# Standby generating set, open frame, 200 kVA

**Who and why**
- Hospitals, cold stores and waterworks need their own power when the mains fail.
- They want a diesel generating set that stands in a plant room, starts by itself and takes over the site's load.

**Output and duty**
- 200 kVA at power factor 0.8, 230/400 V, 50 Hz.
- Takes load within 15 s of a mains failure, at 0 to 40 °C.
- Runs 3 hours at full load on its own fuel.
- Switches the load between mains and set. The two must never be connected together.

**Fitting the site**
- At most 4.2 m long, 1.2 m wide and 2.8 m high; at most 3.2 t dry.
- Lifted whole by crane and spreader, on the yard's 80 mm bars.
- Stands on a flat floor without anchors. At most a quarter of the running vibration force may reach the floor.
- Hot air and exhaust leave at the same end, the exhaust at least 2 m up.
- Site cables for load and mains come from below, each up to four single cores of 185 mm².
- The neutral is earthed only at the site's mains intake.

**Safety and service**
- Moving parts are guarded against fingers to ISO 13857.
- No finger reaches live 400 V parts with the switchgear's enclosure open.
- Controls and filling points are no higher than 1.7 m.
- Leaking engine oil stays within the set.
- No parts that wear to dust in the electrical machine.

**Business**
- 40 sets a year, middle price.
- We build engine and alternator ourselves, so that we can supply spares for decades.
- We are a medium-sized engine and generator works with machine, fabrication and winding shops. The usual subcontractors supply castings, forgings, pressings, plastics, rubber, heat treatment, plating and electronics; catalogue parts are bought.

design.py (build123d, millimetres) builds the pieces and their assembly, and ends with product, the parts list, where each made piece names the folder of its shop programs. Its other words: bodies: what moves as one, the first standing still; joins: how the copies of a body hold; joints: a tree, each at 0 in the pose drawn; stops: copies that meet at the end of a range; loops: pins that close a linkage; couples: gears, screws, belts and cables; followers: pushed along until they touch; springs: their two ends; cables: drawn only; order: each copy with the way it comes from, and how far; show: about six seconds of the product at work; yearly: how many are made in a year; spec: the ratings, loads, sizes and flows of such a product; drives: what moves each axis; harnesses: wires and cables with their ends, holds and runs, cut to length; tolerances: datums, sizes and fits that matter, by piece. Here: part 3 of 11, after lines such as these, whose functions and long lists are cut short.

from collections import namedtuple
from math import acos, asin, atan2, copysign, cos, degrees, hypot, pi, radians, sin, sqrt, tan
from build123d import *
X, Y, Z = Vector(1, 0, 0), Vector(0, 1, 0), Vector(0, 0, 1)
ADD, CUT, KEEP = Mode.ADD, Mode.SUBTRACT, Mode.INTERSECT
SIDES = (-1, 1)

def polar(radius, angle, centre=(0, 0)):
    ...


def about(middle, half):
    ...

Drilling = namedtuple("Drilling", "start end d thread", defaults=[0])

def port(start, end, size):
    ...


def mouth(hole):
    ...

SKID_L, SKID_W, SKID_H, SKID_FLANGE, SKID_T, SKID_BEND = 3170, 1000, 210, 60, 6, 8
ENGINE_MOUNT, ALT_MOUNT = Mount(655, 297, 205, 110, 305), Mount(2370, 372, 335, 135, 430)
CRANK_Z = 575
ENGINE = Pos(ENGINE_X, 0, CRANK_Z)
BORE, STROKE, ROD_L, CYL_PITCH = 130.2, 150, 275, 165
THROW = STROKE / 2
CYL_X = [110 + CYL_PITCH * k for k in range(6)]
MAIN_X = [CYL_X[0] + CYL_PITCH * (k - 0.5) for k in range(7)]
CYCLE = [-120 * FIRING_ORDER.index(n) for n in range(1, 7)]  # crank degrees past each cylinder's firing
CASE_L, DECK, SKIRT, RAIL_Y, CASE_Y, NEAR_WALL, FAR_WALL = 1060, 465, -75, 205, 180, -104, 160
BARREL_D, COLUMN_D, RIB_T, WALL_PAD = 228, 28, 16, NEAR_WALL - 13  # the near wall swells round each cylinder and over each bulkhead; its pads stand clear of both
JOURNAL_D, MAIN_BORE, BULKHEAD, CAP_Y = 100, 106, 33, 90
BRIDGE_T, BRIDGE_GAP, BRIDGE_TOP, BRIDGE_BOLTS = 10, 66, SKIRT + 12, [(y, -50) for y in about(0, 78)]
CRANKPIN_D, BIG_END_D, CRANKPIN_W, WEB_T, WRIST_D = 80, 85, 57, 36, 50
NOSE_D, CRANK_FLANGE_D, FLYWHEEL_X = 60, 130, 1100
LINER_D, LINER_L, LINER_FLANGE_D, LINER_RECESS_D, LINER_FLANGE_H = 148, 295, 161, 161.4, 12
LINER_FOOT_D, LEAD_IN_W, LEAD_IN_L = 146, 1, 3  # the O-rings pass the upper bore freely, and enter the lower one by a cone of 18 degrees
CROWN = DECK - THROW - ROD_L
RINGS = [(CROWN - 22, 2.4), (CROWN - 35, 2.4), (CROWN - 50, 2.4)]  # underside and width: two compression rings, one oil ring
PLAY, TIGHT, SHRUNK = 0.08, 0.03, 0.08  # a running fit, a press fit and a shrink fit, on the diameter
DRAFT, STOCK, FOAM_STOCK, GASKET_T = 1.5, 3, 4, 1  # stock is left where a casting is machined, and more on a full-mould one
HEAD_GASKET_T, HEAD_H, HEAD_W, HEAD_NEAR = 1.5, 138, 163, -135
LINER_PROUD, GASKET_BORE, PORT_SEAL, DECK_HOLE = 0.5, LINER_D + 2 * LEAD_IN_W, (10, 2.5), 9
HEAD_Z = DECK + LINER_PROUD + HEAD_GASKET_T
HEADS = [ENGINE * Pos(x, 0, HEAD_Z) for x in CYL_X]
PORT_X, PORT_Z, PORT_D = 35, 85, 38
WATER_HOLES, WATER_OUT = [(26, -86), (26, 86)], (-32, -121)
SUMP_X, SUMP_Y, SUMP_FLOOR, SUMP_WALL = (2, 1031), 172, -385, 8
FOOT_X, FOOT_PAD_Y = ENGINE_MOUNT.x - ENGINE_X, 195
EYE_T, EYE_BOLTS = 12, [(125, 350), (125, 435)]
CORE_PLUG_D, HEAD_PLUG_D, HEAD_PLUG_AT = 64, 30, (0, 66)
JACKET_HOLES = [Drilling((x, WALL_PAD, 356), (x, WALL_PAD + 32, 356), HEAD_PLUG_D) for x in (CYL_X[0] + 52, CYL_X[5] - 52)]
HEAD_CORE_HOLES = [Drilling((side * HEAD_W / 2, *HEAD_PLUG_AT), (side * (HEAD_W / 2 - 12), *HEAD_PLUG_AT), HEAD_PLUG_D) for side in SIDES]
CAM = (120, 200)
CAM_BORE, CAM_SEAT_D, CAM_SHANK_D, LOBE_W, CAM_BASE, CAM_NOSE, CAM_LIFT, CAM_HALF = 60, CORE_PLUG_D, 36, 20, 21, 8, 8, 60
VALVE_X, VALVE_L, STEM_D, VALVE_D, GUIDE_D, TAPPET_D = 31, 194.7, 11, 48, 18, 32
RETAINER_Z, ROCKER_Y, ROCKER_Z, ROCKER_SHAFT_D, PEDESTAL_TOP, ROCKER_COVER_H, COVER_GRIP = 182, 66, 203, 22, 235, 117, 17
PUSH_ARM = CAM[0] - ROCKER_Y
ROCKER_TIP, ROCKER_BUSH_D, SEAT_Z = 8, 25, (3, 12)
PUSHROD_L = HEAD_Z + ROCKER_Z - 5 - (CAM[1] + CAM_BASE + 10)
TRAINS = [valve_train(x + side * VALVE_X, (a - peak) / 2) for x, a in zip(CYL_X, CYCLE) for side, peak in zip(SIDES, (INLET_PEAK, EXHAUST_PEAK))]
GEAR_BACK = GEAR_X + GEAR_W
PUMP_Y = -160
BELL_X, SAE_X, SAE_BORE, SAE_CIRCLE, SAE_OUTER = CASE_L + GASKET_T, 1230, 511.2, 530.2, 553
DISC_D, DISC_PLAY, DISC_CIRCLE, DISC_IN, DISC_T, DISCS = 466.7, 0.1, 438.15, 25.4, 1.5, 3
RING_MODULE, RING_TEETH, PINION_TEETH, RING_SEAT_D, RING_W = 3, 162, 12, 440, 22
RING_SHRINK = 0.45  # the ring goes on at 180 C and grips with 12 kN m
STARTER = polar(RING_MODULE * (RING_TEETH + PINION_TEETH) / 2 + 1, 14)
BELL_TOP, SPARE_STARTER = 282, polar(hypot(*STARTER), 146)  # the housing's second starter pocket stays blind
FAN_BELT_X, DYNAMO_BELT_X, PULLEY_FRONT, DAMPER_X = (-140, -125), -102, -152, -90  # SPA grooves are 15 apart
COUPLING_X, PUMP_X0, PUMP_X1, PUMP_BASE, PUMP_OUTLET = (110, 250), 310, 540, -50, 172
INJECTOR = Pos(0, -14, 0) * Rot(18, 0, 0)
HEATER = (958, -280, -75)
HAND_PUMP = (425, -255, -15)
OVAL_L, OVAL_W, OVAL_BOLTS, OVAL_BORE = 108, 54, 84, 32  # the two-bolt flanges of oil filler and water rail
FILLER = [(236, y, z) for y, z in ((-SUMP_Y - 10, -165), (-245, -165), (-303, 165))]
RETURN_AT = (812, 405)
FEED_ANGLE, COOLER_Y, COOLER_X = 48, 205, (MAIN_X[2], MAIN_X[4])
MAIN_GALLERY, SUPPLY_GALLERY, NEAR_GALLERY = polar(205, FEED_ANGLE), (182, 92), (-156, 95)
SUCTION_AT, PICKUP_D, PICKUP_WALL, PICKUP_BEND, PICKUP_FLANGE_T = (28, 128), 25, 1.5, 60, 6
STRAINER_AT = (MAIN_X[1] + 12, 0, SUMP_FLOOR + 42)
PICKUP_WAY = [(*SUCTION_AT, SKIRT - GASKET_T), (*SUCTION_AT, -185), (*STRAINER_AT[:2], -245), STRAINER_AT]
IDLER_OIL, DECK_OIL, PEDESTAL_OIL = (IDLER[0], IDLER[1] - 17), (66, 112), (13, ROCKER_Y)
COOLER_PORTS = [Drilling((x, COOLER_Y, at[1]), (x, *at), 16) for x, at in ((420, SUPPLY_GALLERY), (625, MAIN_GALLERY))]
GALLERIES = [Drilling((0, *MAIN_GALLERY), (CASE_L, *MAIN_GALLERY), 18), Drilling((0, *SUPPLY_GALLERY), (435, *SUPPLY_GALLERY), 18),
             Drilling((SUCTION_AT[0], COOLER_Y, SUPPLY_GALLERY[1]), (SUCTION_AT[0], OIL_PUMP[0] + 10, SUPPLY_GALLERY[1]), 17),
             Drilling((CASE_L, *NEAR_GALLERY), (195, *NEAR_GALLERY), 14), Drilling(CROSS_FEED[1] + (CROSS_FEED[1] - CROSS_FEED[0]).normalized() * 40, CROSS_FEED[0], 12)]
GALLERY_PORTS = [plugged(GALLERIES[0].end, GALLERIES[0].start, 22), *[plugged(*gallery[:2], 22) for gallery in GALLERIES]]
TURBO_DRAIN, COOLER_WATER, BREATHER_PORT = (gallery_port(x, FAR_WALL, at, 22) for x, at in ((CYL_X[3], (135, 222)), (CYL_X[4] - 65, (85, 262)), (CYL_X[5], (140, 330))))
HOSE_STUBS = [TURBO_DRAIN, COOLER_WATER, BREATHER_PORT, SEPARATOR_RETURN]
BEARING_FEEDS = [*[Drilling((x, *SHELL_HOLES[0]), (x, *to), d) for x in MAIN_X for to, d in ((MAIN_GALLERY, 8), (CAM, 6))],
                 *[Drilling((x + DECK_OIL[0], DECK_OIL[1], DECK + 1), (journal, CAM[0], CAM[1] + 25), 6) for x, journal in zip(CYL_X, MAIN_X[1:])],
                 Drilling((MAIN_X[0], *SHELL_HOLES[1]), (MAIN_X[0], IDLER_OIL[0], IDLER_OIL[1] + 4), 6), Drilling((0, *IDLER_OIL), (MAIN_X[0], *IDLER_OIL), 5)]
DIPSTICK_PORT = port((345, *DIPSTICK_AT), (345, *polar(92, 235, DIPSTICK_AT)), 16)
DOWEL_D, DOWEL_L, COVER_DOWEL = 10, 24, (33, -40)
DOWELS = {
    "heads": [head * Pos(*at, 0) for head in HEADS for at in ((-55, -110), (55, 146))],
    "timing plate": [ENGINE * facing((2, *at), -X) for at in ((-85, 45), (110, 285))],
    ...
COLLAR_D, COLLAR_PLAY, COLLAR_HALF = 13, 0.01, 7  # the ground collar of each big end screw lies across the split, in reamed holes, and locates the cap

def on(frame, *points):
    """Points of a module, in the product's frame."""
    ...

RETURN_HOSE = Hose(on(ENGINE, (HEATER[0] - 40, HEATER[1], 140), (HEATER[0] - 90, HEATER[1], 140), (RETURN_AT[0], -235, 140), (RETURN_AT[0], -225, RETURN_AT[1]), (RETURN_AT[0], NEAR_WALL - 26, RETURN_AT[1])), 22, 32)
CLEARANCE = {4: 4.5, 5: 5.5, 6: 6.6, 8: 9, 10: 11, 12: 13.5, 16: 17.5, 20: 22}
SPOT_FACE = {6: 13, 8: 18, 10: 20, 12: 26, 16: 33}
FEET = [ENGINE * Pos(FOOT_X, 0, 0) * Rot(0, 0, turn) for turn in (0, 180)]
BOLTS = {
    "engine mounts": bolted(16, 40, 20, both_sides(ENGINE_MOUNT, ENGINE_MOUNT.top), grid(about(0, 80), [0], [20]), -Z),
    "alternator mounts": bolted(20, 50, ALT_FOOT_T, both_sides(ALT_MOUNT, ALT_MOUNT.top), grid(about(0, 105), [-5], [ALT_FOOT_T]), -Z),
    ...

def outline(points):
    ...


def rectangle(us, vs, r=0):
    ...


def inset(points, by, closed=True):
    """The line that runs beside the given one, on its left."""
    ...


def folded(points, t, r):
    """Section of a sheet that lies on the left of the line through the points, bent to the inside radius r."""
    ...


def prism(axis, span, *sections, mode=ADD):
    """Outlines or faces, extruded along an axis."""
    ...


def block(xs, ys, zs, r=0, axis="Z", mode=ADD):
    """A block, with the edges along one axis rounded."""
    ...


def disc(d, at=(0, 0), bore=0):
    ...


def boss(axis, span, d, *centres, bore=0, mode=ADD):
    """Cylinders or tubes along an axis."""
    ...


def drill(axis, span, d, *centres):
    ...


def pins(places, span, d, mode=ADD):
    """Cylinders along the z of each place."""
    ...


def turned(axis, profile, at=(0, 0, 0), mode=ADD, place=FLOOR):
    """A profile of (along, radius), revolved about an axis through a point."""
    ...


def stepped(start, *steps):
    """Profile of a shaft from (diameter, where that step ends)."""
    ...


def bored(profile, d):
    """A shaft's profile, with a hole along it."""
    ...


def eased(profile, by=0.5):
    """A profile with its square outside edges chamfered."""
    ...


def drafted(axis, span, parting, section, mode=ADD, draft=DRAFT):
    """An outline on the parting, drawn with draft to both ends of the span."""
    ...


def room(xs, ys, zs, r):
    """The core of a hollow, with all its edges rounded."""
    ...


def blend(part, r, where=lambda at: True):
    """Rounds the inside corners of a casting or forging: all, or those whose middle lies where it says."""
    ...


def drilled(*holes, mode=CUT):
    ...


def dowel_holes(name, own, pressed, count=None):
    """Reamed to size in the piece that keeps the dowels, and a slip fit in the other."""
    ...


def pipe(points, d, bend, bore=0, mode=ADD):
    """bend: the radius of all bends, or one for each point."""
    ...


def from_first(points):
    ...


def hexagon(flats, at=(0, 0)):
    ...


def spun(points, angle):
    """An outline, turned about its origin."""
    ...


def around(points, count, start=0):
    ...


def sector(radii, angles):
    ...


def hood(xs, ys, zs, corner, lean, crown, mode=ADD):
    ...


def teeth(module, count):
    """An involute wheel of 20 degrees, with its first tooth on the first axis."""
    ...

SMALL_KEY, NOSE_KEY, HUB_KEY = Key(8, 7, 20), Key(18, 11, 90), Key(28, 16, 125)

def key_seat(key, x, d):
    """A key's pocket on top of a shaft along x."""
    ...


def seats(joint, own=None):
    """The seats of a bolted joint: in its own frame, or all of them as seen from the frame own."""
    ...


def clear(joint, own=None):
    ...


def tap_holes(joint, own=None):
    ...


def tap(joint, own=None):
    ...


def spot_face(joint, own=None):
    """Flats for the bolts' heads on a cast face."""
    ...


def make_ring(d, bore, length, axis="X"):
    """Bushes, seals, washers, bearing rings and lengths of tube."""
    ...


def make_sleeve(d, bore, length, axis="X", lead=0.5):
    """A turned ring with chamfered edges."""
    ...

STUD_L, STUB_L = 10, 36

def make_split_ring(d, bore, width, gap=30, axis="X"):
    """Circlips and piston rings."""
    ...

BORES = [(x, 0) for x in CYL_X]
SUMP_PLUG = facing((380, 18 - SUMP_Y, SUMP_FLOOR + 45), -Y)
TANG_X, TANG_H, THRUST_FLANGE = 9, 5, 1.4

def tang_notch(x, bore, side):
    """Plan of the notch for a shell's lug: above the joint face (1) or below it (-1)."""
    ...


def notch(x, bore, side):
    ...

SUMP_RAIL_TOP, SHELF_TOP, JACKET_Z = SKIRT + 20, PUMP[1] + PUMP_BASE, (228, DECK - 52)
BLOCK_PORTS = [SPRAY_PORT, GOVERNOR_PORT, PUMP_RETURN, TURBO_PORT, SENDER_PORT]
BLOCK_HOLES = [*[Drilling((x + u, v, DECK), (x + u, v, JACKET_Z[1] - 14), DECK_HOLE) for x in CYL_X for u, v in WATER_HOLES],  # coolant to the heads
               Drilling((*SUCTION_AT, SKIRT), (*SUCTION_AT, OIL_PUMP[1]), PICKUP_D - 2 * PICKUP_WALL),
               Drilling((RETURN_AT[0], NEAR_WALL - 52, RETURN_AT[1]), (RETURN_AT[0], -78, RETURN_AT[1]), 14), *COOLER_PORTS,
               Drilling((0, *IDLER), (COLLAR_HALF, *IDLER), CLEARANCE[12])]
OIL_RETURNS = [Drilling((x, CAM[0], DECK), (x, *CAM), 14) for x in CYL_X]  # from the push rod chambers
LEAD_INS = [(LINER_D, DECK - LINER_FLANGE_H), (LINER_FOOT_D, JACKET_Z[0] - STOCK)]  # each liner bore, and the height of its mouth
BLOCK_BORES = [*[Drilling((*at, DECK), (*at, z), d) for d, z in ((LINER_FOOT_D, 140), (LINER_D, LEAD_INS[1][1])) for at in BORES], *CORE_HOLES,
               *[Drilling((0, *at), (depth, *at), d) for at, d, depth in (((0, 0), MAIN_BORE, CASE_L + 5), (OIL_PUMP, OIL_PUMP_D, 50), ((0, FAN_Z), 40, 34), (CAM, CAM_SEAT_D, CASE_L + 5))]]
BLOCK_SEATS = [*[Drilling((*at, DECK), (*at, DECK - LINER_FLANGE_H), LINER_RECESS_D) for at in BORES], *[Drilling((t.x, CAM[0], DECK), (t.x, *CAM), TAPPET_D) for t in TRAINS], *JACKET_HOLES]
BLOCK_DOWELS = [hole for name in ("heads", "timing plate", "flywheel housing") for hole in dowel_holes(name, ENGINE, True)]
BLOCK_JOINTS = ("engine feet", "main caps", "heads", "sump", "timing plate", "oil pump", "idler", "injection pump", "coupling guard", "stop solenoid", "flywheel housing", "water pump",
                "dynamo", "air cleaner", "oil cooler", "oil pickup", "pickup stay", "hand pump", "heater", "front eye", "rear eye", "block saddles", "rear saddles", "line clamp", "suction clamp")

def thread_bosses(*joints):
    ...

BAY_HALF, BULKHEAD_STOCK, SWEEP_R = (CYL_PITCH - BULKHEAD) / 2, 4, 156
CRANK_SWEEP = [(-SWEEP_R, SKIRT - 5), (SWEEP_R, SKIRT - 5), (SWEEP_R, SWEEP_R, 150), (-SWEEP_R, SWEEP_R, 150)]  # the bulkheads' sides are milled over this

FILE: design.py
def crank_bay(stock):
    """The room between two bulkheads, open upward to the camshaft."""
    with BuildPart() as p:
        prism("X", about(0, BAY_HALF - BULKHEAD_STOCK), [(-168, SKIRT - stock), (168, SKIRT - stock), (168, 110, 50), (85, 165, 20), (-100, 165, 20), (-168, 92, 50)])
        fillet([edge for edge in p.edges() if abs(edge.center().X) > 1 and edge.center().Z > SKIRT], 6)
        block(about(0, 48), about(CAM[0], 33), (125, CAM[1] + 33), 32, "X")
        drill("X", about(0, CYL_PITCH), 35, MAIN_GALLERY, NEAR_GALLERY)
        prism("X", about(0, CYL_PITCH), rectangle((MAIN_GALLERY[0], CASE_Y), (MAIN_GALLERY[1] - 16, CAM[1] - 29)), mode=CUT)
    return p.part


def block_section(stock=0):
    sole, top = SKIRT - stock, DECK + stock
    return [(-RAIL_Y, sole), (RAIL_Y, sole), (RAIL_Y, SUMP_RAIL_TOP, 5), (CASE_Y, SUMP_RAIL_TOP, 8), (CASE_Y, 125, 50), (FAR_WALL, 175, 40), (FAR_WALL, top), (-125, top), (-125, DECK - 22, 8),
            (NEAR_WALL, DECK - 37, 8), (NEAR_WALL, 185, 30), (-CASE_Y, 100, 60), (-CASE_Y, SUMP_RAIL_TOP, 8), (-RAIL_Y, SUMP_RAIL_TOP, 5)]


def near_side():
    """Barrels, columns, ribs, bosses and pads on the injection pump's side."""
    rail, wall, gallery = SUMP_RAIL_TOP, (160, DECK - 12), 27
    flank = [(-CASE_Y - 10, 106, 40), (NEAR_WALL - 6, 194, 20), (NEAR_WALL + 4, 226), (0, 226)]
    with BuildPart(mode=Mode.PRIVATE) as barrels:
        for at in BORES:
            boss("Z", wall, BARREL_D, at)
        block((0, CASE_L), (-CASE_Y, NEAR_WALL + 5), wall, mode=KEEP)
    add(barrels.part)
    boss("Z", wall, COLUMN_D, *[(x, (COLUMN_D - BARREL_D) / 2) for x in MAIN_X[1:]])
    turned("X", [(6, 0), (6, gallery, 15), (CASE_L - 6, gallery, 15), (CASE_L - 6, 0)], (0, *NEAR_GALLERY))
    for x in MAIN_X[2:]:  # each bulkhead runs out as a rib, down to the rail where nothing is bolted on
        foot = [(0, rail - 10), (3 - RAIL_Y, rail - 10)] if HAND_PUMP[0] < x < HEATER[0] else [(0, 62), (5 - CASE_Y, 62)]
        with BuildPart(mode=Mode.PRIVATE) as rib:
            prism("X", about(x, RIB_T / 2), foot + flank)
            fillet([edge for edge in rib.edges() if abs(edge.center().X - x) > 1], 5)
        add(rib.part)
    for x, y, _ in (seat.position for seat in seats("sump")):
        if y < 0 and x > PUMP_X0 - 10:
            hood(about(x, 15), (2 - RAIL_Y, 8 - CASE_Y), (rail - 8, rail + 13), 13, 5, 6)
    turned("Y", [(-RAIL_Y, 0), (-RAIL_Y, 16, 3), (5 - CASE_Y, 19), (5 - CASE_Y, 0)], (MAIN_X[4], 0, 30))
    boss("Y", (WALL_PAD, NEAR_WALL), 46, *[hole.start[::2] for hole in JACKET_HOLES])
    for joint, d in (("coupling guard", 26), ("stop solenoid", 30), ("line clamp", 36), ("suction clamp", 36)):
        seat = seats(joint, ENGINE)[0].position.Y + BOLTS[joint].grip
        boss("Y", (seat, NEAR_WALL), d, *[tuple(place.position)[::2] for place in seats(joint, ENGINE)])


def block_casting(stock=0):
    rail, sole = SUMP_RAIL_TOP, SKIRT - stock
    bay = crank_bay(stock)
    with BuildPart() as jacket:  # bosses keep the threads in its walls dry
        room((22, CASE_L - 22), about(0, 91), JACKET_Z, 12)
        drilled(*thread_bosses("water pump"))
    with BuildPart() as push_rod_chamber:
        room(about(0, 52), (101, FAR_WALL - 14), (290, DECK - 22), 8)
    with BuildPart() as p:
        prism("X", (-stock, CASE_L + stock), block_section(stock))
        block(about(FOOT_X, 88), about(0, FOOT_PAD_Y + stock), (rail - 5, 62), 10, "Y")
        block((PUMP_X0, PUMP_X1), (PUMP_Y - 75, NEAR_WALL + 12), (SHELF_TOP - 24, SHELF_TOP - 2), 10)  # shelf for the injection pump
        block((PUMP_X0, PUMP_X1), (PUMP_Y - 75, PUMP_Y + 30), (SHELF_TOP - 2, SHELF_TOP + stock), 10)
        near_side()
        boss("Y", (NEAR_WALL - 52, NEAR_WALL), RETURN_HOSE.bore, RETURN_AT)
        turned("X", [(-stock, 0), (-stock, 20), (455, 20, 12), (455, 0)], (0, *SUPPLY_GALLERY))
        pins([mouth(hole) for hole in (*COOLER_PORTS, GALLERY_PORTS[3])], (-45, stock), 44)
        pins(seats("oil cooler"), (-45, stock - BOLTS["oil cooler"].grip), 28)
        pins([mouth(hole) for hole in BLOCK_PORTS], (-18, stock), 28)
        pins([mouth(GALLERY_PORTS[-1])], (-24, 0), 36)
        add([jacket.part, *[Pos(x, 0, 0) * core for x in CYL_X for core in (bay, push_rod_chamber.part)]], mode=CUT)
        block(about(BREATHER_PORT.start[0], 10), (103, 144), (CAM[1], 300), 8, mode=CUT)  # the crankcase gas rises here at 3.3 m/s
        drilled(*thread_bosses("hand pump", "heater"), mode=ADD)
        block((-stock, CASE_L + stock), about(0, CAP_Y - stock), (sole, -stock), mode=CUT)
        drilled(*[Drilling(*on(mouth(hole), (0, 0, stock)), hole.end, hole.d - 2 * stock) for hole in BLOCK_BORES])
    return p.part


def make_cylinder_block():
    with BuildPart() as p:
        add(block_casting())
        for x in CYL_X:
            prism("X", about(x, BAY_HALF), CRANK_SWEEP, mode=CUT)
        for d, z in LEAD_INS:
            with Locations(*[(*at, z - LEAD_IN_L / 2) for at in BORES]):
                Cone(d / 2, d / 2 + LEAD_IN_W, LEAD_IN_L, mode=CUT)
        prism("Z", (0, TANG_H), *[tang_notch(x, MAIN_BORE, 1) for x in MAIN_X], mode=CUT)
        drilled(*BLOCK_SEATS, *GALLERIES, *GALLERY_PORTS, *BLOCK_PORTS, *BLOCK_HOLES, *HOSE_STUBS, *OIL_RETURNS, *BLOCK_DOWELS, *BEARING_FEEDS, *[hole for joint in BLOCK_JOINTS for hole in tap_holes(joint, ENGINE)])
    return p.part


LINER_CORD, LINER_SEALS = 3, (14 - LINER_L, 32 - LINER_L)
LINER_ROOT_R, FLAME_LIP = 1, HEAD_GASKET_T - 0.3  # the fillet under the flange lies in the block's lead-in; the lip shields the gasket


def make_cylinder_liner():
    pilot, foot, flange = (LINER_D - PLAY) / 2, (LINER_FOOT_D - PLAY) / 2, LINER_FLANGE_D / 2
    lip, top = GASKET_BORE / 2 - 1, LINER_PROUD + FLAME_LIP
    with BuildPart() as p:
        turned("Z", eased([(-LINER_L, BORE / 2 + 1), (-LINER_L, foot - 1), (3 - LINER_L, foot), (-57, foot), (-53, pilot), (-LINER_FLANGE_H, pilot, LINER_ROOT_R),
                           (-LINER_FLANGE_H, flange), (LINER_PROUD, flange), (LINER_PROUD, lip), (top, lip - FLAME_LIP), (top, BORE / 2), (4 - LINER_L, BORE / 2)]))
        for z in LINER_SEALS:
            boss("Z", about(z, 2.1), LINER_D, bore=LINER_FOOT_D - 1.6 * LINER_CORD, mode=CUT)
    return p.part


CAP_SEAT = (55, -BOLTS["main caps"].grip)


def cap_casting():
    y, seat = CAP_Y + STOCK, CAP_SEAT[1] - STOCK
    arch = outline([(-y, seat, 3), (-54, seat, 6), (-36, SKIRT - STOCK, 14), (36, SKIRT - STOCK, 14), (54, seat, 6), (y, seat, 3), (y, STOCK), (-y, STOCK)])
    with BuildPart() as p:
        drafted("X", about(0, BULKHEAD / 2 + STOCK), 0, (arch - disc(MAIN_BORE - 2 * STOCK)).face())
    return p.part


def make_main_cap():
    span = about(0, BULKHEAD / 2)
    with BuildPart() as p:
        add(cap_casting())
        block(span, about(0, CAP_Y), (SKIRT, 0), mode=KEEP)
        prism("Z", (SKIRT, CAP_SEAT[1]), *[rectangle(span, sorted((s * CAP_SEAT[0], s * CAP_Y))) for s in SIDES], mode=CUT)
        drill("X", span, MAIN_BORE)
        notch(0, MAIN_BORE, -1)
        clear("main caps")
    return p.part


BRIDGES = [ENGINE, ENGINE * Pos(CASE_L - BRIDGE_T, 0, 0)]
BRIDGE_Y = CAP_Y - PLAY / 2  # its ground ends are set in anaerobic sealant
BRIDGE_THREADS = [Drilling((0, *at), (BRIDGE_T, *at), BOLTS["front bridge"].d) for at in BRIDGE_BOLTS]


def make_bridge(stock=0):
    side = [(BRIDGE_Y + stock, SKIRT - stock), (BRIDGE_Y + stock, -1), (BRIDGE_GAP, -1), (BRIDGE_GAP, BRIDGE_TOP, 6)]
    with BuildPart() as p:
        prism("X", (0, BRIDGE_T), side + [(-y, *rest) for y, *rest in side[::-1]])
        drilled(*BRIDGE_THREADS)
    return p.part


def make_shell(bore, d, width, groove, holes, flange=0):
    """A bearing's half shell, with an oil groove of this width and holes at these angles."""
    r, back, half = bore / 2, d / 2, width / 2
    side = [(half + flange - CRANK_FILLET, r), (half + flange, r + CRANK_FILLET), (half + flange, back + 10), (half, back + 10), (half, back)] if flange else [(half, r), (half, back)]
    with BuildPart() as p:
        turned("X", side + [(-x, radius) for x, radius in side[::-1]])
        block(about(0, width), about(0, d), (0, d), mode=KEEP)
        block(about(TANG_X, 2.5), about(back, 1.5), (0, TANG_H - 0.2), 1.2)
        if groove:
            drill("X", about(0, groove / 2), bore + 2.4)
            drilled(*[Drilling((0, *polar(r - 2, a)), (0, *polar(back + 1, a)), 8) for a in holes])
    return p.part


def make_main_shell(width, flange=0):
    return make_shell(JOURNAL_D, MAIN_BORE, width, 6, (FEED_ANGLE, 180 - FEED_ANGLE), flange)


def make_lower_shell(width, flange=0):
    """The loaded half is plain: one end of the journal's cross drilling always lies in the upper half's groove."""
    return make_shell(JOURNAL_D, MAIN_BORE, width, 0, (), flange)


def make_oiled_bush(d, bore, length, holes):
    with BuildPart() as p:
        boss("X", about(0, length / 2), d + TIGHT, bore=bore)
        drilled(*[Drilling((0, *polar(bore / 2 - 2, a)), (0, *polar(d, a)), 6) for a in holes])
    return p.part


CROWN_JET = 1.8  # 2.5 l/min under each piston's crown


def make_small_end_bush():
    with BuildPart() as p:
        add(make_oiled_bush(SMALL_END_D, WRIST_D + TIGHT, 2 * SMALL_END_HALF, [270]))
        drill("X", about(0, 3), WRIST_D + 2.4)  # leads the oil round the pin
        drill("Z", (0, SMALL_END_D), CROWN_JET)
    return p.part


NOSE_KEY_X, CRANK_FILLET = -70, 2
CRANK_WEB = [(-66, -10, 40), (-112, -72, 12), (-55, -138, 90), (55, -138, 90), (112, -72, 12), (66, -10, 40), (56, THROW + 52, 50), (-56, THROW + 52, 50)]
THROWS = [about(x, CRANKPIN_W / 2 + WEB_T) for x in CYL_X]
# Across each journal, and from there slanting out to the next pin
PIN_FEEDS = [(x, main, a, 1 if x > main else -1) for x, main, a in zip(CYL_X, MAIN_X[:3] + MAIN_X[4:], CYCLE)]  # each journal but the middle one oils a pin
JOURNAL_OIL_WAYS = [Drilling(*[(main, *polar(JOURNAL_D / 2 + 1, a + turn)) for turn in (90, -90)], 8) for _, main, a, _ in PIN_FEEDS]
CRANK_OIL_WAYS = [Drilling((x + way * 1.5, *polar(THROW + CRANKPIN_D / 2 + 3, a + 90)), (main - way * 1.5, *polar(JOURNAL_D / 2 + 3, a - 90)), 7) for x, main, a, way in PIN_FEEDS]


def journal(span, d, cheek):
    """Profile of a journal, with a fillet to the cheek at each end."""
    return [(span[0], cheek), (span[0], (d - PLAY) / 2, CRANK_FILLET), (span[1], (d - PLAY) / 2, CRANK_FILLET), (span[1], cheek)]


def crank_profile(cheek):
    """Nose, main journals, flange and spigot."""
    nose = stepped(PULLEY_FRONT + 27, (NOSE_D - TIGHT, GEAR_BACK), (80, MAIN_X[0] - 18), (JOURNAL_D - PLAY, THROWS[0][0]))[:-2]
    mains = [p for a, b in zip([0, *[t[1] for t in THROWS]], [*[t[0] for t in THROWS], CASE_L + 2]) for p in journal((a, b), JOURNAL_D, cheek)][2:-1]
    return eased(nose + [p if len(p) > 2 else (*p, 0) for p in mains] + stepped(CASE_L + 2, (CRANK_FLANGE_D, FLYWHEEL_X), (60 - TIGHT, FLYWHEEL_X + 10))[1:], 1)


def make_crankshaft():
    with BuildPart() as throw:
        prism("X", about(0, CRANKPIN_W / 2 + WEB_T), CRANK_WEB)
        turned("X", journal(about(0, CRANKPIN_W / 2), CRANKPIN_D, 2 * STROKE), (0, 0, THROW), CUT)
    with BuildPart() as p:
        turned("X", crank_profile(JOURNAL_D / 2 + 4))
        for x in CYL_X:
            drill("X", about(x, CRANKPIN_W / 2 + 1), STROKE)
        add([Pos(x, 0, 0) * Rot(angle, 0, 0) * throw.part for x, angle in zip(CYL_X, CYCLE)])
        key_seat(NOSE_KEY, NOSE_KEY_X, NOSE_D)
        drilled(*CRANK_OIL_WAYS)
        drilled(*JOURNAL_OIL_WAYS, *dowel_holes("flywheel", ENGINE, True))
        tap("crank pulley")
        tap("flywheel")
    return p.part


BIG_END_HALF, BIG_END_Y, SMALL_END_HALF = CRANKPIN_W / 2 - 0.15, 64, 23
SHANK_HALF, ROD_WEB_HALF, BIG_BOSS_D, SMALL_BOSS_D, SMALL_END_D, FORGING_DRAFT = 16, 6, 106, 70, WRIST_D + 5, 5
ROD_SIDE = [(BIG_END_Y, -STOCK, 3), (BIG_END_Y, 40, 12), (24, 68, 25), (18, ROD_L - 35, 22), (37, ROD_L - 16, 37), (37, ROD_L + 37, 36)]
ROD_CAP_SIDE = [(26, -58, 30), (44, -39, 11), (BIG_END_Y, -39, 3), (BIG_END_Y, STOCK, 3)]
ROD_OIL_WAY = Drilling((0, 0, ROD_L + 37), (0, 0, 30), 5)  # feeds the small end, and sprays the piston's crown
ROD_SCREW = BOLTS["rod caps"]
ROD_COLLAR_SEATS, CAP_COLLAR_SEATS = ([Drilling((0, seat.position.Y, 0), (0, seat.position.Y, z), COLLAR_D) for seat in seats("rod caps")] for z in (COLLAR_HALF + 1, ROD_CAP_SIDE[2][1] - 3))


def big_end_forging(side, way):
    """Rod (way 1) and cap (-1), as they leave the dies."""
    cheek, low = BIG_END_HALF + 2, sorted((-way * STOCK, way * BIG_BOSS_D))
    with BuildPart() as p:
        drafted("X", about(0, cheek), 0, (disc(BIG_BOSS_D + 2) & outline(rectangle(about(0, BIG_BOSS_D), low))).face(), draft=FORGING_DRAFT)
        drafted("X", about(0, SHANK_HALF), 0, side + [(-y, *rest) for y, *rest in side[::-1]], draft=FORGING_DRAFT)
        turned("X", [(-cheek, 0), (-cheek, BIG_END_D / 2 - 1.5), (0, BIG_END_D / 2 - 4.5), (cheek, BIG_END_D / 2 - 1.5), (cheek, 0)], mode=CUT)
        blend(p.part, 3)
    return p.part


def rod_forging():
    with BuildPart() as p:
        add(big_end_forging(ROD_SIDE, 1))
        drafted("X", about(0, SMALL_END_HALF + 2), 0, disc(SMALL_BOSS_D, (0, ROD_L)), draft=FORGING_DRAFT)
        for side in SIDES:  # H section
            drafted("X", (side * ROD_WEB_HALF, side * SHANK_HALF), side * SHANK_HALF, rectangle(about(0, 12), (78, ROD_L - 48), 11), CUT, 3 * FORGING_DRAFT)
        fillet([edge for edge in p.edges() if abs(abs(edge.center().X) - ROD_WEB_HALF) < 0.01], 4)
    return p.part

def make_connecting_rod():
    with BuildPart() as p:
        add(rod_forging())
        prism("Y", about(0, BIG_END_Y + 1), [(s * half, z) for s in (1, -1) for half, z in ((BIG_END_HALF, 0), (BIG_END_HALF, THROW), (SMALL_END_HALF, THROW), (SMALL_END_HALF, 2 * ROD_L))[::s]], mode=KEEP)
        drill("X", about(0, BIG_END_HALF), BIG_END_D)
        notch(0, BIG_END_D, 1)
        drill("X", about(0, SMALL_END_HALF), SMALL_END_D, (0, ROD_L))
        drilled(ROD_OIL_WAY, *ROD_COLLAR_SEATS)
        tap("rod caps")
    return p.part


def make_rod_cap():
    with BuildPart() as p:
        add(big_end_forging(ROD_CAP_SIDE, -1))
        block(about(0, BIG_END_HALF), about(0, BIG_END_Y + 1), (-THROW, 0), mode=KEEP)
        drill("X", about(0, BIG_END_HALF), BIG_END_D)
        notch(0, BIG_END_D, -1)
        drilled(*CAP_COLLAR_SEATS)
        pins(seats("rod caps"), (0, 25), SPOT_FACE[10], CUT)
    return p.part


WRIST_L, RING_GROOVE_D, PISTON_SKIRT, BOWL_FLOOR = 104, BORE - 12, -50, CROWN - 22  # the bowl gives a compression of 16 to 1
RING_WALL = 4.9  # leaves 1.1 behind each ring
# Cold clearance on the diameter, by height: the skirt tapers in towards the rings, and each land stands back by what it grows at full load (190, 220 and 280 C)
PISTON_PLAY = [(PISTON_SKIRT, 0.22), (-15, 0.22), (25, 0.32), (RINGS[2][0] - 7, 0.5), (RINGS[2][0] - 6, 0.8), (RINGS[1][0] - 3, 0.8), (RINGS[1][0] - 2, 0.9),
               (sum(RINGS[0]) + 1, 0.9), (sum(RINGS[0]) + 2, 1.2), (CROWN, 1.2)]
CLIP_X, CLIP_GROOVE = WRIST_L / 2 + 1.1, (53, 2.15)
PISTON_DRAINS = [Drilling((*polar(BORE / 2, a), RINGS[2][0] + 2), (*polar(40, a), RINGS[2][0] + 2), 3) for a in (75, 105, 255, 285)]


def piston_core():
    """The forging punch."""
    with BuildPart() as bosses:
        prism("X", about(0, BORE / 2), [(-33, -35, 33), (33, -35, 33), (37, 22, 12), (66, 30), (66, 80), (-66, 80), (-66, 30), (-37, 22, 12)])
        prism("Y", about(0, BORE / 2), [(side * (SMALL_END_HALF + gap), z) for side, gap, z in ((-1, 5, -36), (1, 5, -36), (1, 1, 81), (-1, 1, 81))], mode=CUT)
    with BuildPart() as p:
        turned("Z", [(PISTON_SKIRT - STOCK, 0), (PISTON_SKIRT - STOCK, 59), (40, 55.5, 20), (55, 48, 20), (76, 47, 8), (76, 0)])
        add(bosses.part, mode=CUT)
    return p.part


def make_piston():
    side = [(z, (BORE - play) / 2) for z, play in PISTON_PLAY]
    with BuildPart() as p:
        turned("Z", eased([(PISTON_SKIRT, 0), *side, (CROWN, 38), (BOWL_FLOOR, 38, 10), (BOWL_FLOOR, 0)]))
        add(piston_core(), mode=CUT)
        for z, width in RINGS:
            boss("Z", (z, z + width + PLAY), BORE + 1, bore=RING_GROOVE_D, mode=CUT)
        drill("X", about(0, BORE), WRIST_D)
        for x in about(0, CLIP_X):
            drill("X", about(x, CLIP_GROOVE[1] / 2), CLIP_GROOVE[0])
        drilled(*PISTON_DRAINS)
    return p.part


def make_piston_ring(width):
    return make_split_ring(BORE - 0.04, BORE - 2 * RING_WALL, width, 0.6, "Z")


def make_piston_pin():
    return make_sleeve(WRIST_D - 0.02, 25, WRIST_L, lead=1)


SUMP_LEAN, SUMP_CORNER, SUMP_SHOULDER, SUMP_TROUGH, SUMP_STEP = 4, 48, SKIRT - 38, -182, (440, 500)  # the sides lean in under a shoulder, and the well sweeps up into the trough
SUMP_TOP, SUMP_UNDER = SKIRT - GASKET_T, SKIRT - BOLTS["sump"].grip
SUMP_DRAIN = port(*on(SUMP_PLUG, (0, 0, 0), (0, 0, -24)), 22)


def sump_body(top, wall):
    """The sump's skin, or the room that lies a wall inside it."""
    (front, rear), half = SUMP_X, SUMP_Y - 3 - wall
    side = [(front + 2, top), (front + 2, SUMP_FLOOR, 70), (SUMP_STEP[0], SUMP_FLOOR, 80), (SUMP_STEP[1], SUMP_TROUGH, 90), (rear - 2, SUMP_TROUGH, 55), (rear - 2, top)]
    floor = half - (top - SUMP_FLOOR) * tan(radians(SUMP_LEAN))
    with BuildPart() as shoulder:
        block((front + wall, rear - wall), about(0, SUMP_Y + 3 - wall), (SUMP_SHOULDER + wall, top), 24 - wall)
        fillet(shoulder.edges().group_by(Axis.Z)[0], 14 - wall)
    with BuildPart() as p:
        prism("Y", about(0, SUMP_Y), inset(side, wall, closed=False))
        prism("X", (0, CASE_L), [(-floor, SUMP_FLOOR), (floor, SUMP_FLOOR), (half, top), (-half, top)], mode=KEEP)
        fillet([edge for edge in p.edges() if abs(edge.center().Y) > 1 and edge.center().Z < top - 1], SUMP_CORNER - wall)
        add(shoulder.part)
    return p.part


def sump_casting(stock=0):
    top, (x, pad, z) = SUMP_TOP + FOAM_STOCK, FILLER[0]
    skin, well, bolts = sump_body(top, 0), sump_body(top, SUMP_WALL), sorted({seat.position.X for seat in seats("sump")})
    with BuildPart() as p:
        add(skin)
        block((0, CASE_L), about(0, RAIL_Y), (SUMP_UNDER - 1.5, top), 12)
        for a, b in zip(bolts[2:], bolts[3:]):  # gussets between the bolts
            prism("X", about((a + b) / 2, SUMP_WALL / 2), *[[(s * (SUMP_Y - 20), SUMP_UNDER), (s * (RAIL_Y - 4), SUMP_UNDER), (s * (SUMP_Y - 20), SUMP_TROUGH + 26)] for s in SIDES])
        pins([SUMP_PLUG], (-16, stock), 34)
        pins([mouth(DIPSTICK_PORT)], (-80, stock), 30)
        block(about(x, OVAL_L / 2 + 2), (pad + GASKET_T - stock, 15 - SUMP_Y), about(z, 30), 25, "Y")
        add(well, mode=CUT)
        block((0, CASE_L), about(0, RAIL_Y), (SUMP_TOP + stock, top + 1), mode=CUT)
        pins(seats("oil filler"), (-36, -20), 20)
        drill("Y", (pad - stock, 25 - SUMP_Y), 32, (x, z))
    return p.part


def make_sump():
    with BuildPart() as p:
        add(sump_casting())
        drilled(SUMP_DRAIN, DIPSTICK_PORT)
        clear("sump")
        spot_face("sump")
        tap("oil filler")
    return p.part


def make_sump_gasket():
    with BuildPart() as p:
        block((0, CASE_L), about(0, RAIL_Y), (SUMP_TOP, SKIRT), 12)
        block((SUMP_X[0] + SUMP_WALL, SUMP_X[1] - SUMP_WALL), about(0, 168), (SUMP_TOP, SKIRT), 8, mode=CUT)
        clear("sump")
    return p.part


def make_pickup_pipe():
    with BuildPart() as p:
        pipe(from_first(PICKUP_WAY), PICKUP_D, PICKUP_BEND, PICKUP_D - 2 * PICKUP_WALL)
    return p.part


def pickup_plate(top, t, bore):
    x, y = SUCTION_AT
    with BuildPart() as p:
        block(about(x, 17.5), about(y, 35), (top - t, top), 15)
        drill("Z", (top - t, top), bore, SUCTION_AT)
        clear("oil pickup")
    return p.part


def make_pickup_flange():
    return pickup_plate(SUMP_TOP, PICKUP_FLANGE_T, PICKUP_D + 0.2)


def make_pickup_gasket():
    return pickup_plate(SKIRT, GASKET_T, PICKUP_D - 2 * PICKUP_WALL)


def make_pickup_stay():
    with BuildPart() as p:
        prism("X", about(0, 12.5), folded([(-38, STRAINER_AT[2]), (-38, STRAINER_AT[2] + 45), (-95, SKIRT), (-138, SKIRT)], BOLTS["pickup stay"].grip, 5))
        clear("pickup stay")
    return p.part


def make_oil_strainer():
    with BuildPart() as p:
        turned("Z", [(-22, 0), (-22, 58, 3), (0, 58, 6), (0, 14.5), (10, 14.5), (10, 0)])
        turned("Z", [(-21, 0), (-21, 56.5, 2), (-1.5, 56.5, 4.5), (-1.5, 11), (0, 11), (0, PICKUP_D / 2), (10, PICKUP_D / 2), (10, 0)], mode=CUT)
        prism("Z", (-22, -21), *[sector((r, r + 3), about(a, 38)) for r in range(12, 52, 5) for a in range(0, 360, 90)], mode=CUT)
    return p.part


DIPSTICK_L = 330


def make_dipstick_tube():
    with BuildPart() as p:
        turned("Z", stepped(-STUD_L, (16, 8), (12, DIPSTICK_L)))
        prism("Z", (0, 8), hexagon(22))
        drill("Z", (-STUD_L, DIPSTICK_L), 9)
    return p.part


def make_dipstick():
    with BuildPart() as p:
        block(about(0, 3), about(0, 0.6), (-170, DIPSTICK_L))
        turned("Z", stepped(DIPSTICK_L - 15, (9, DIPSTICK_L), (16, DIPSTICK_L + 12)))
        boss("Y", about(0, 3), 40, (0, DIPSTICK_L + 29), bore=28)
        prism("Y", (0.3, 0.6), *[rectangle(about(0, 3), about(z, 0.5)) for z in (-65, -140)], mode=CUT)  # marks for 25 and 16 litres
    return p.part


def make_lifting_eye():
    with BuildPart() as p:
        prism("X", (0, EYE_T), [(104, 330, 10), (150, 330, 10), (150, 500, 40), (48, 602, 30), (1, 555, 30), (104, 452, 20)])
        drill("X", (0, EYE_T), 32, (48, 555))
        drill("X", (0, EYE_T), CLEARANCE[12], *EYE_BOLTS)
    return p.part


FOOT_SOLE, FOOT_FACE = ENGINE_MOUNT.top - CRANK_Z, -FOOT_PAD_Y - BOLTS["engine feet"].grip


def foot_core():
    top = FOOT_SOLE + 26
    with BuildPart() as p:
        prism("X", about(0, 42), [(FOOT_FACE - 4, 38, 6), (-252, 34, 38), (-319, top, 6), (FOOT_FACE - 4, top)])
    return p.part


def foot_casting():
    sole, face, half = FOOT_SOLE, FOOT_FACE - 4, ENGINE_MOUNT.length / 2 - 3
    across = about(-ENGINE_MOUNT.y, ENGINE_MOUNT.width / 2 - 5)
    with BuildPart() as plate:
        drafted("X", about(0, 88), 0, rectangle((face, 2 * STOCK - FOOT_PAD_Y), (-48, 64)))
        fillet(plate.edges().filter_by(Axis.Y).filter_by(lambda edge: abs(edge.center().X) > 1), 12)
    with BuildPart() as p:
        drafted("X", about(0, half), 0, rectangle(across, (sole - 2 * STOCK, sole + 24)))
        fillet(p.edges().filter_by(Axis.Z).filter_by(lambda edge: abs(edge.center().X) > 1), 10)
        drafted("X", about(0, 54), 0, [(face + 6, 57), (-262, 49, 50), (-336, sole + 18), (-262, sole + 18), (-228, -42, 12), (face + 6, -42)])
        add(plate.part)
        blend(p.part, 4)
    return p.part


def make_engine_foot():
    with BuildPart() as p:
        add(foot_casting())
        add(foot_core(), mode=CUT)
        block(about(0, ENGINE_MOUNT.length), (-SKID_W, -FOOT_PAD_Y), (FOOT_SOLE, DECK), mode=KEEP)
        for joint, own in (("engine feet", None), ("engine mounts", FEET[0])):
            clear(joint, own)
            spot_face(joint, own)
    return p.part


BELL_WALL, BELL_BORE_X, REAR_SEAL_D, STARTER_SEAT_D = CASE_L + BOLTS["flywheel housing"].grip, FLYWHEEL_X - 4, 160, 89
SEAL_LIP_D, REAR_SEAL_SEAT = CRANK_FLANGE_D + 2, Drilling((BELL_WALL + 2, 0, 0), (BELL_X + 3, 0, 0), REAR_SEAL_D)
PAD_HOLES = [Drilling((x, -BELL_TOP, z), (x, 16 - BELL_TOP, z), 14) for x in (1125, 1175) for z in about(0, 38)]
STARTER_HOLES = [Drilling((BELL_X, *STARTER), (BELL_X + depth, *STARTER), d) for d, depth in ((60, 80), (STARTER_SEAT_D, 10))]


def bell_casting(stock=0):
    outer, front, rear, seal, bore = SAE_OUTER / 2, BELL_X - stock, SAE_X + stock, SEAL_LIP_D / 2 - stock, SAE_BORE / 2 - stock
    with BuildPart() as p:
        turned("X", [(front, seal), (front, 232 - stock), (CASE_L + 33, 267, 25), (SAE_X - 28, 267, 4), (SAE_X - 28, outer), (rear, outer), (rear, seal)])
        block((1105, 1195), (-BELL_TOP - stock, BELL_TOP), about(0, 62), 12, "Y")  # side pads
        block((1098, 1200), about(0, 70), (0, BELL_TOP + stock), 12)
        prism("X", (CASE_L + 35, SAE_X - 26), *around(rectangle((250, outer - 1), about(0, 7)), 4, 45))  # ribs
        boss("X", (front, CASE_L + 26), 172, STARTER, SPARE_STARTER)
        boss("X", (front, CASE_L + 90), 84, STARTER, SPARE_STARTER)
        turned("X", [(BELL_WALL + 1.5, 0), (BELL_WALL + 1.5, 228, 10), (BELL_BORE_X, SAE_BORE / 2 - 5), (BELL_BORE_X, bore), (rear, bore), (rear, 0)], mode=CUT)  # SAE housing 1
    return p.part


def make_flywheel_housing():
    with BuildPart() as p:
        add(bell_casting())
        drilled(REAR_SEAL_SEAT, *STARTER_HOLES, *PAD_HOLES, *[hole._replace(end=hole.end + X * STOCK) for hole in dowel_holes("flywheel housing", ENGINE, False)])
        for joint in ("flywheel housing", "rear bridge"):
            clear(joint)
            spot_face(joint)
        for joint in ("adaptor", "starter", "switch bracket", "bell saddles"):
            tap(joint, ENGINE)
    return p.part


def make_housing_gasket():
    span = (CASE_L, BELL_X)
    with BuildPart() as p:
        prism("X", span, block_section())
        boss("X", span, 460, mode=KEEP)
        drill("X", span, SEAL_LIP_D)
        pins([ENGINE.inverse() * place for place in DOWELS["flywheel housing"]], (0, GASKET_T), DOWEL_D + 1, CUT)
        clear("flywheel housing")
        clear("rear bridge")
    return p.part


def flywheel_profile():  # SAE flywheel 14
    floor, web, rim, seat = SAE_X - DISC_IN, FLYWHEEL_X + BOLTS["flywheel"].grip, FLYWHEEL_X + RING_W, (RING_SEAT_D + RING_SHRINK) / 2
    return [(FLYWHEEL_X, 30), (web, 30), (web, 190, 15), (floor, 198), (floor, DISC_D / 2), (floor + 8, DISC_D / 2), (floor + 8, 244), (rim + 12, 244), (rim + 12, 234), (rim, 234), (rim, seat), (FLYWHEEL_X, seat)]


def make_flywheel():
    with BuildPart() as p:
        turned("X", eased(flywheel_profile(), 1))
        drilled(*dowel_holes("flywheel", ENGINE, False))
        clear("flywheel")
        tap("coupling discs", ENGINE)
    return p.part


def make_ring_gear():
    with BuildPart() as p:
        prism("X", (0, RING_W), teeth(RING_MODULE, RING_TEETH))
        drill("X", (0, RING_W), RING_SEAT_D)
    return p.part


STARTER_PLUS, STARTER_MINUS, STARTER_RELAY, STARTER_BLADE = (-230, 50, 84), (-290, 68, 0), (-190, 35, 135), (-305, 35, 66)  # its terminals
STARTER_LUGS = [Plane(STARTER_PLUS, Y + Z, -X).location, Plane(STARTER_MINUS, -Z, Y).location]


LUG_WAY, CHEEK_T, CHEEK_H = 21.3, 2.5, 2.8


def lug_cheeks(place):
    """A terminal's seat, with a cheek on each side of the lug's palm that keeps it from turning."""
    with BuildPart(mode=Mode.PRIVATE) as seat:
        block((-8, 16), about(0, LUG_WAY / 2 + CHEEK_T), (-6, CHEEK_H))
        block((-8, 16), about(0, LUG_WAY / 2), (0, CHEEK_H), mode=CUT)
    add(place * seat.part)


def make_starter():
    with BuildPart() as p:
        turned("X", stepped(-350, (100, -320), (125, -70), (96, -14), (STARTER_SEAT_D - PLAY, 9)))
        prism("X", (-14, 0), spun(rectangle(about(0, 86), about(0, 34), 30), 104))
        boss("X", (-230, -75), 66, (35, 82))  # solenoid
        boss("X", (-248, -230), 10, STARTER_PLUS[1:])
        boss("Y", (55, STARTER_MINUS[1]), 28, STARTER_MINUS[::2])
        boss("Y", (55, STARTER_MINUS[1] + 18), 10, STARTER_MINUS[::2])
        block(about(STARTER_RELAY[0], 22), about(STARTER_RELAY[1], 15), (105, STARTER_RELAY[2]), 4)
        boss("Z", (40, STARTER_BLADE[2]), 16, STARTER_BLADE[:2])
        for place in STARTER_LUGS:
            lug_cheeks(place)
        drill("X", (-60, 9), 16)
        clear("starter")
    return p.part


def make_starter_pinion():
    with BuildPart() as p:
        prism("X", (0, RING_W), teeth(RING_MODULE, PINION_TEETH))
        drill("X", (0, RING_W), 16)
    return p.part


# ---- Engine: heads and valve gear
VALVES = [(side * VALVE_X, 0) for side in SIDES]
PUSHRODS = [(x, CAM[0]) for x, _ in VALVES]
GUIDE_Z, GUIDE_L = 98, 58
PUSHROD_D, PUSHROD_HOLE, INJECTOR_SEAT, INJECTOR_FACE = 12, 15, 30, 139
HEAD_OIL_WAY = Drilling(Vector(*DECK_OIL, -2), Vector(*PEDESTAL_OIL, HEAD_H + 2), 6)
INJECTOR_HOLES = [Drilling(*on(INJECTOR, (0, 0, 156), (0, 0, INJECTOR_FACE)), 30), port(*on(INJECTOR, (0, 0, INJECTOR_FACE), (0, 0, INJECTOR_SEAT)), 20),
                  Drilling(*on(INJECTOR, (0, 0, INJECTOR_SEAT), (0, 0, -5)), 9.5)]
HEAD_HOLES = [*[Drilling((*at, HEAD_H), (*at, -1), PUSHROD_HOLE) for at in PUSHRODS], *[Drilling((*at, 0), (*at, 22), DECK_HOLE) for at in WATER_HOLES],
              Drilling((*WATER_OUT, HEAD_H), (*WATER_OUT, 100), 16), HEAD_OIL_WAY]
HEAD_DOWEL_PLAY = 0.1  # any head fits any cylinder
HEAD_DOWELS = [hole._replace(d=DOWEL_D + HEAD_DOWEL_PLAY) for hole in dowel_holes("heads", HEADS[0], False, 2)] + dowel_holes("rocker covers", HEADS[0], True, 1)
HEAD_JOINTS = ("rocker pedestals", "exhaust manifold", "inlet manifold", "plenum", "water rail", "pipe clips")


def ports(grow, mode):
    """The inlet port leaves on the far side, between the push rods; the exhaust port on the near side."""
    (inlet, _), (exhaust, _), out = *VALVES, 4 * STOCK
    pipe([(inlet, 0, -out), (inlet, 0, PORT_Z), (0, 88, PORT_Z), (0, FAR_WALL + out, PORT_Z)], PORT_D + 2 * grow, 40, mode=mode)
    pipe([(exhaust, 0, -out), (exhaust, 0, PORT_Z), (PORT_X, HEAD_NEAR - out, PORT_Z)], PORT_D + 2 * grow, 40, mode=mode)


def head_jacket():
    with BuildPart() as p:
        room(about(0, 72), about(0, 104), (16, HEAD_H - 22), 5)
        room(about(WATER_OUT[0], 13), (WATER_OUT[1] - 6, -90), (60, HEAD_H - 24), 5)
        ports(6, CUT)
        drill("Z", (60, HEAD_H), GUIDE_D + 14, *VALVES)
        pins([INJECTOR], (0, 160), 34, CUT)
        prism("Z", (0, HEAD_H), *[rectangle(about(s * 80, 28), about(t * 90, 28), 16) for s in SIDES for t in SIDES], mode=CUT)  # columns for the head screws
        drilled(HEAD_OIL_WAY._replace(d=18))
        boss("X", (-HEAD_W / 2, -70), HEAD_PLUG_D - 2 * STOCK, HEAD_PLUG_AT)
        boss("X", (70, HEAD_W / 2), HEAD_PLUG_D - 2 * STOCK, HEAD_PLUG_AT)
    return p.part


def head_casting():
    half, over = HEAD_W / 2, 2 * STOCK
    side = [(half - 16, HEAD_NEAR - 10), (half, HEAD_NEAR + 6, 10), (half, FAR_WALL - 6, 10), (half - 16, FAR_WALL + 10)]
    with BuildPart() as p:
        drafted("X", about(0, half), 0, rectangle((HEAD_NEAR - over, FAR_WALL + over), (-over, HEAD_H + over)))
        prism("Z", (-over, HEAD_H + over), side + [(-x, *rest) for x, *rest in side[::-1]], mode=KEEP)
    return p.part


def make_cylinder_head():
    with BuildPart() as p:
        add(head_casting())
        block(about(0, HEAD_W), (HEAD_NEAR, FAR_WALL), (0, HEAD_H), mode=KEEP)
        add(head_jacket(), mode=CUT)
        ports(0, CUT)
        drill("Z", (0, SEAT_Z[1]), VALVE_D + 4, *VALVES)
        drill("Z", (60, HEAD_H), GUIDE_D, *VALVES)
        drilled(*HEAD_HOLES, *INJECTOR_HOLES, *HEAD_CORE_HOLES, *HEAD_DOWELS)
        clear("heads")
        for joint in HEAD_JOINTS:
            tap(joint)
    return p.part


def make_valve_seat(d):
    (low, top), outer, throat = SEAT_Z, (d + 4 + PLAY) / 2, PORT_D / 2
    with BuildPart() as p:  # 45 degrees
        turned("Z", [(low, d / 2 + 1), (low, outer), (top - 1, outer), (top, outer - 0.5), (top, throat), (low + d / 2 + 1 - throat, throat)])
    return p.part


DECK_SEALS, DECK_MID = [*WATER_HOLES, DECK_OIL], (DECK - HEAD_Z) / 2
PUSHROD_WINDOW = rectangle(about(0, VALVE_X + 22), about(CAM[0], 22), 21.5)  # round both tappet bores and the oil return


def make_head_gasket():
    span = (-HEAD_GASKET_T, 0)
    with BuildPart() as p:
        block(about(0, HEAD_W / 2), (-125, FAR_WALL), span, 10)
        drill("Z", span, GASKET_BORE)
        prism("Z", span, PUSHROD_WINDOW, mode=CUT)
        drill("Z", span, PORT_SEAL[0] + 2 * PORT_SEAL[1] + 0.2, *DECK_SEALS)
        drill("Z", span, DOWEL_D + 0.4, *[tuple(hole.start)[:2] for hole in dowel_holes("heads", HEADS[0], False, 2)])
        clear("heads")
    return p.part


def make_push_rod_seal():
    span = about(DECK_MID, PORT_SEAL[1] / 2)
    with BuildPart() as p:
        prism("Z", span, inset(PUSHROD_WINDOW, 0.1))
        prism("Z", span, inset(PUSHROD_WINDOW, 4.5), mode=CUT)
    return p.part


COLLET_L, COLLET_NECK_D, COLLET_GROOVE = 10, STEM_D - 2, (RETAINER_Z + 2, RETAINER_Z + 6)


def valve_tulip(d, stem):
    """From the rim over the seat of 45 degrees into the stem."""
    return [(4, d / 2), (7, d / 2 - 3), (12, stem, 10)]


def make_valve(d):
    stem = (STEM_D - PLAY) / 2
    with BuildPart() as p:
        turned("Z", [(1, 0), (1, d / 2), *valve_tulip(d, stem), (VALVE_L - 0.5, stem), (VALVE_L, stem - 0.5), (VALVE_L, 0)])
        boss("Z", COLLET_GROOVE, STEM_D + 1, bore=COLLET_NECK_D, mode=CUT)
    return p.part


def make_valve_guide():
    with BuildPart() as p:
        turned("Z", bored(eased(stepped(0, (GUIDE_D + TIGHT, GUIDE_L))), STEM_D))
    return p.part


def make_spring_retainer():
    with BuildPart() as p:
        turned("Z", [(-3, 7.5), (-3, 13), (0, 13), (0, 18), (4, 18), (7, 12), (7, 9)])
    return p.part


def make_valve_collet():
    low, stem, bead, under = RETAINER_Z - 3, (STEM_D - PLAY) / 2, STEM_D / 2 - 1, COLLET_GROOVE[0] + 0.2  # the bead bears on the groove's upper flank
    with BuildPart() as p:
        turned("Z", [(low, stem), (low, 7.5), (low + COLLET_L, 9), (low + COLLET_L, stem), (COLLET_GROOVE[1], stem), (COLLET_GROOVE[1], bead), (under, bead), (under, stem)])
        block(about(0, 10), (0.2, 10), (low, low + COLLET_L), mode=KEEP)
    return p.part


SPRING_LENGTHS = sorted({round(RETAINER_Z - HEAD_H - t.opening, 2) for t in TRAINS}, reverse=True)
VALVE_SPRING = {"wire": 4.5, "outer": 36, "active_coils": 4, "free_length": 54}
SPRING_NAMES = ("Valve spring", "Valve spring open")
SPRUNG = [[t for t in TRAINS if abs(RETAINER_Z - HEAD_H - t.opening - length) < 0.01] for length in SPRING_LENGTHS]


def make_valve_spring(length):
    return make_ring(VALVE_SPRING["outer"], VALVE_SPRING["outer"] - 2 * VALVE_SPRING["wire"], length, "Z")


TAPPET_L, TAPPET_SOCKET, TAPPET_HOLLOW = 60, (10, 10), (24, 25)  # across, floor


def ball_end(d, tip, top):
    """Profile of a pin with a half ball at its lower end."""
    return [(tip, 0), (tip, d / 2, d / 2), (top, d / 2), (top, 0)]


def make_tappet():
    with BuildPart() as p:
        turned("Z", eased(stepped(0, (TAPPET_D - PLAY, TAPPET_L))))
        drill("Z", (TAPPET_HOLLOW[1], TAPPET_L), TAPPET_HOLLOW[0])
        turned("Z", ball_end(*TAPPET_SOCKET, TAPPET_L), mode=CUT)
    return p.part


PUSHROD_CUP, PUSHROD_FOOT_D = (12, 2.5), TAPPET_SOCKET[0] - 0.2  # the cup's sphere and depth
CUP_WELL = Drilling((0, 0, PUSHROD_L + PUSHROD_CUP[1]), (0, 0, PUSHROD_L - 1.5), 6.5)  # holds oil
# The rod swings 0.04 degrees each way on its ball foot, and stands in the middle of that swing
PUSHROD_LEAN = degrees((PUSH_ARM - sqrt(PUSH_ARM**2 - CAM_LIFT**2)) / 2 / PUSHROD_L)


def make_push_rod():
    foot, top = PUSHROD_FOOT_D / 2, PUSHROD_L + PUSHROD_CUP[1]
    with BuildPart() as p:
        turned("Z", [(0, 0), (0, foot, foot), (17, foot), (20, PUSHROD_D / 2), (top, PUSHROD_D / 2), (top, 0)])
        turned("Z", ball_end(PUSHROD_CUP[0], PUSHROD_L, top + PUSHROD_D), mode=CUT)
        drilled(CUP_WELL)
    return p.part


ROCKER_HALF, ADJUSTER_TOP = 10, 24
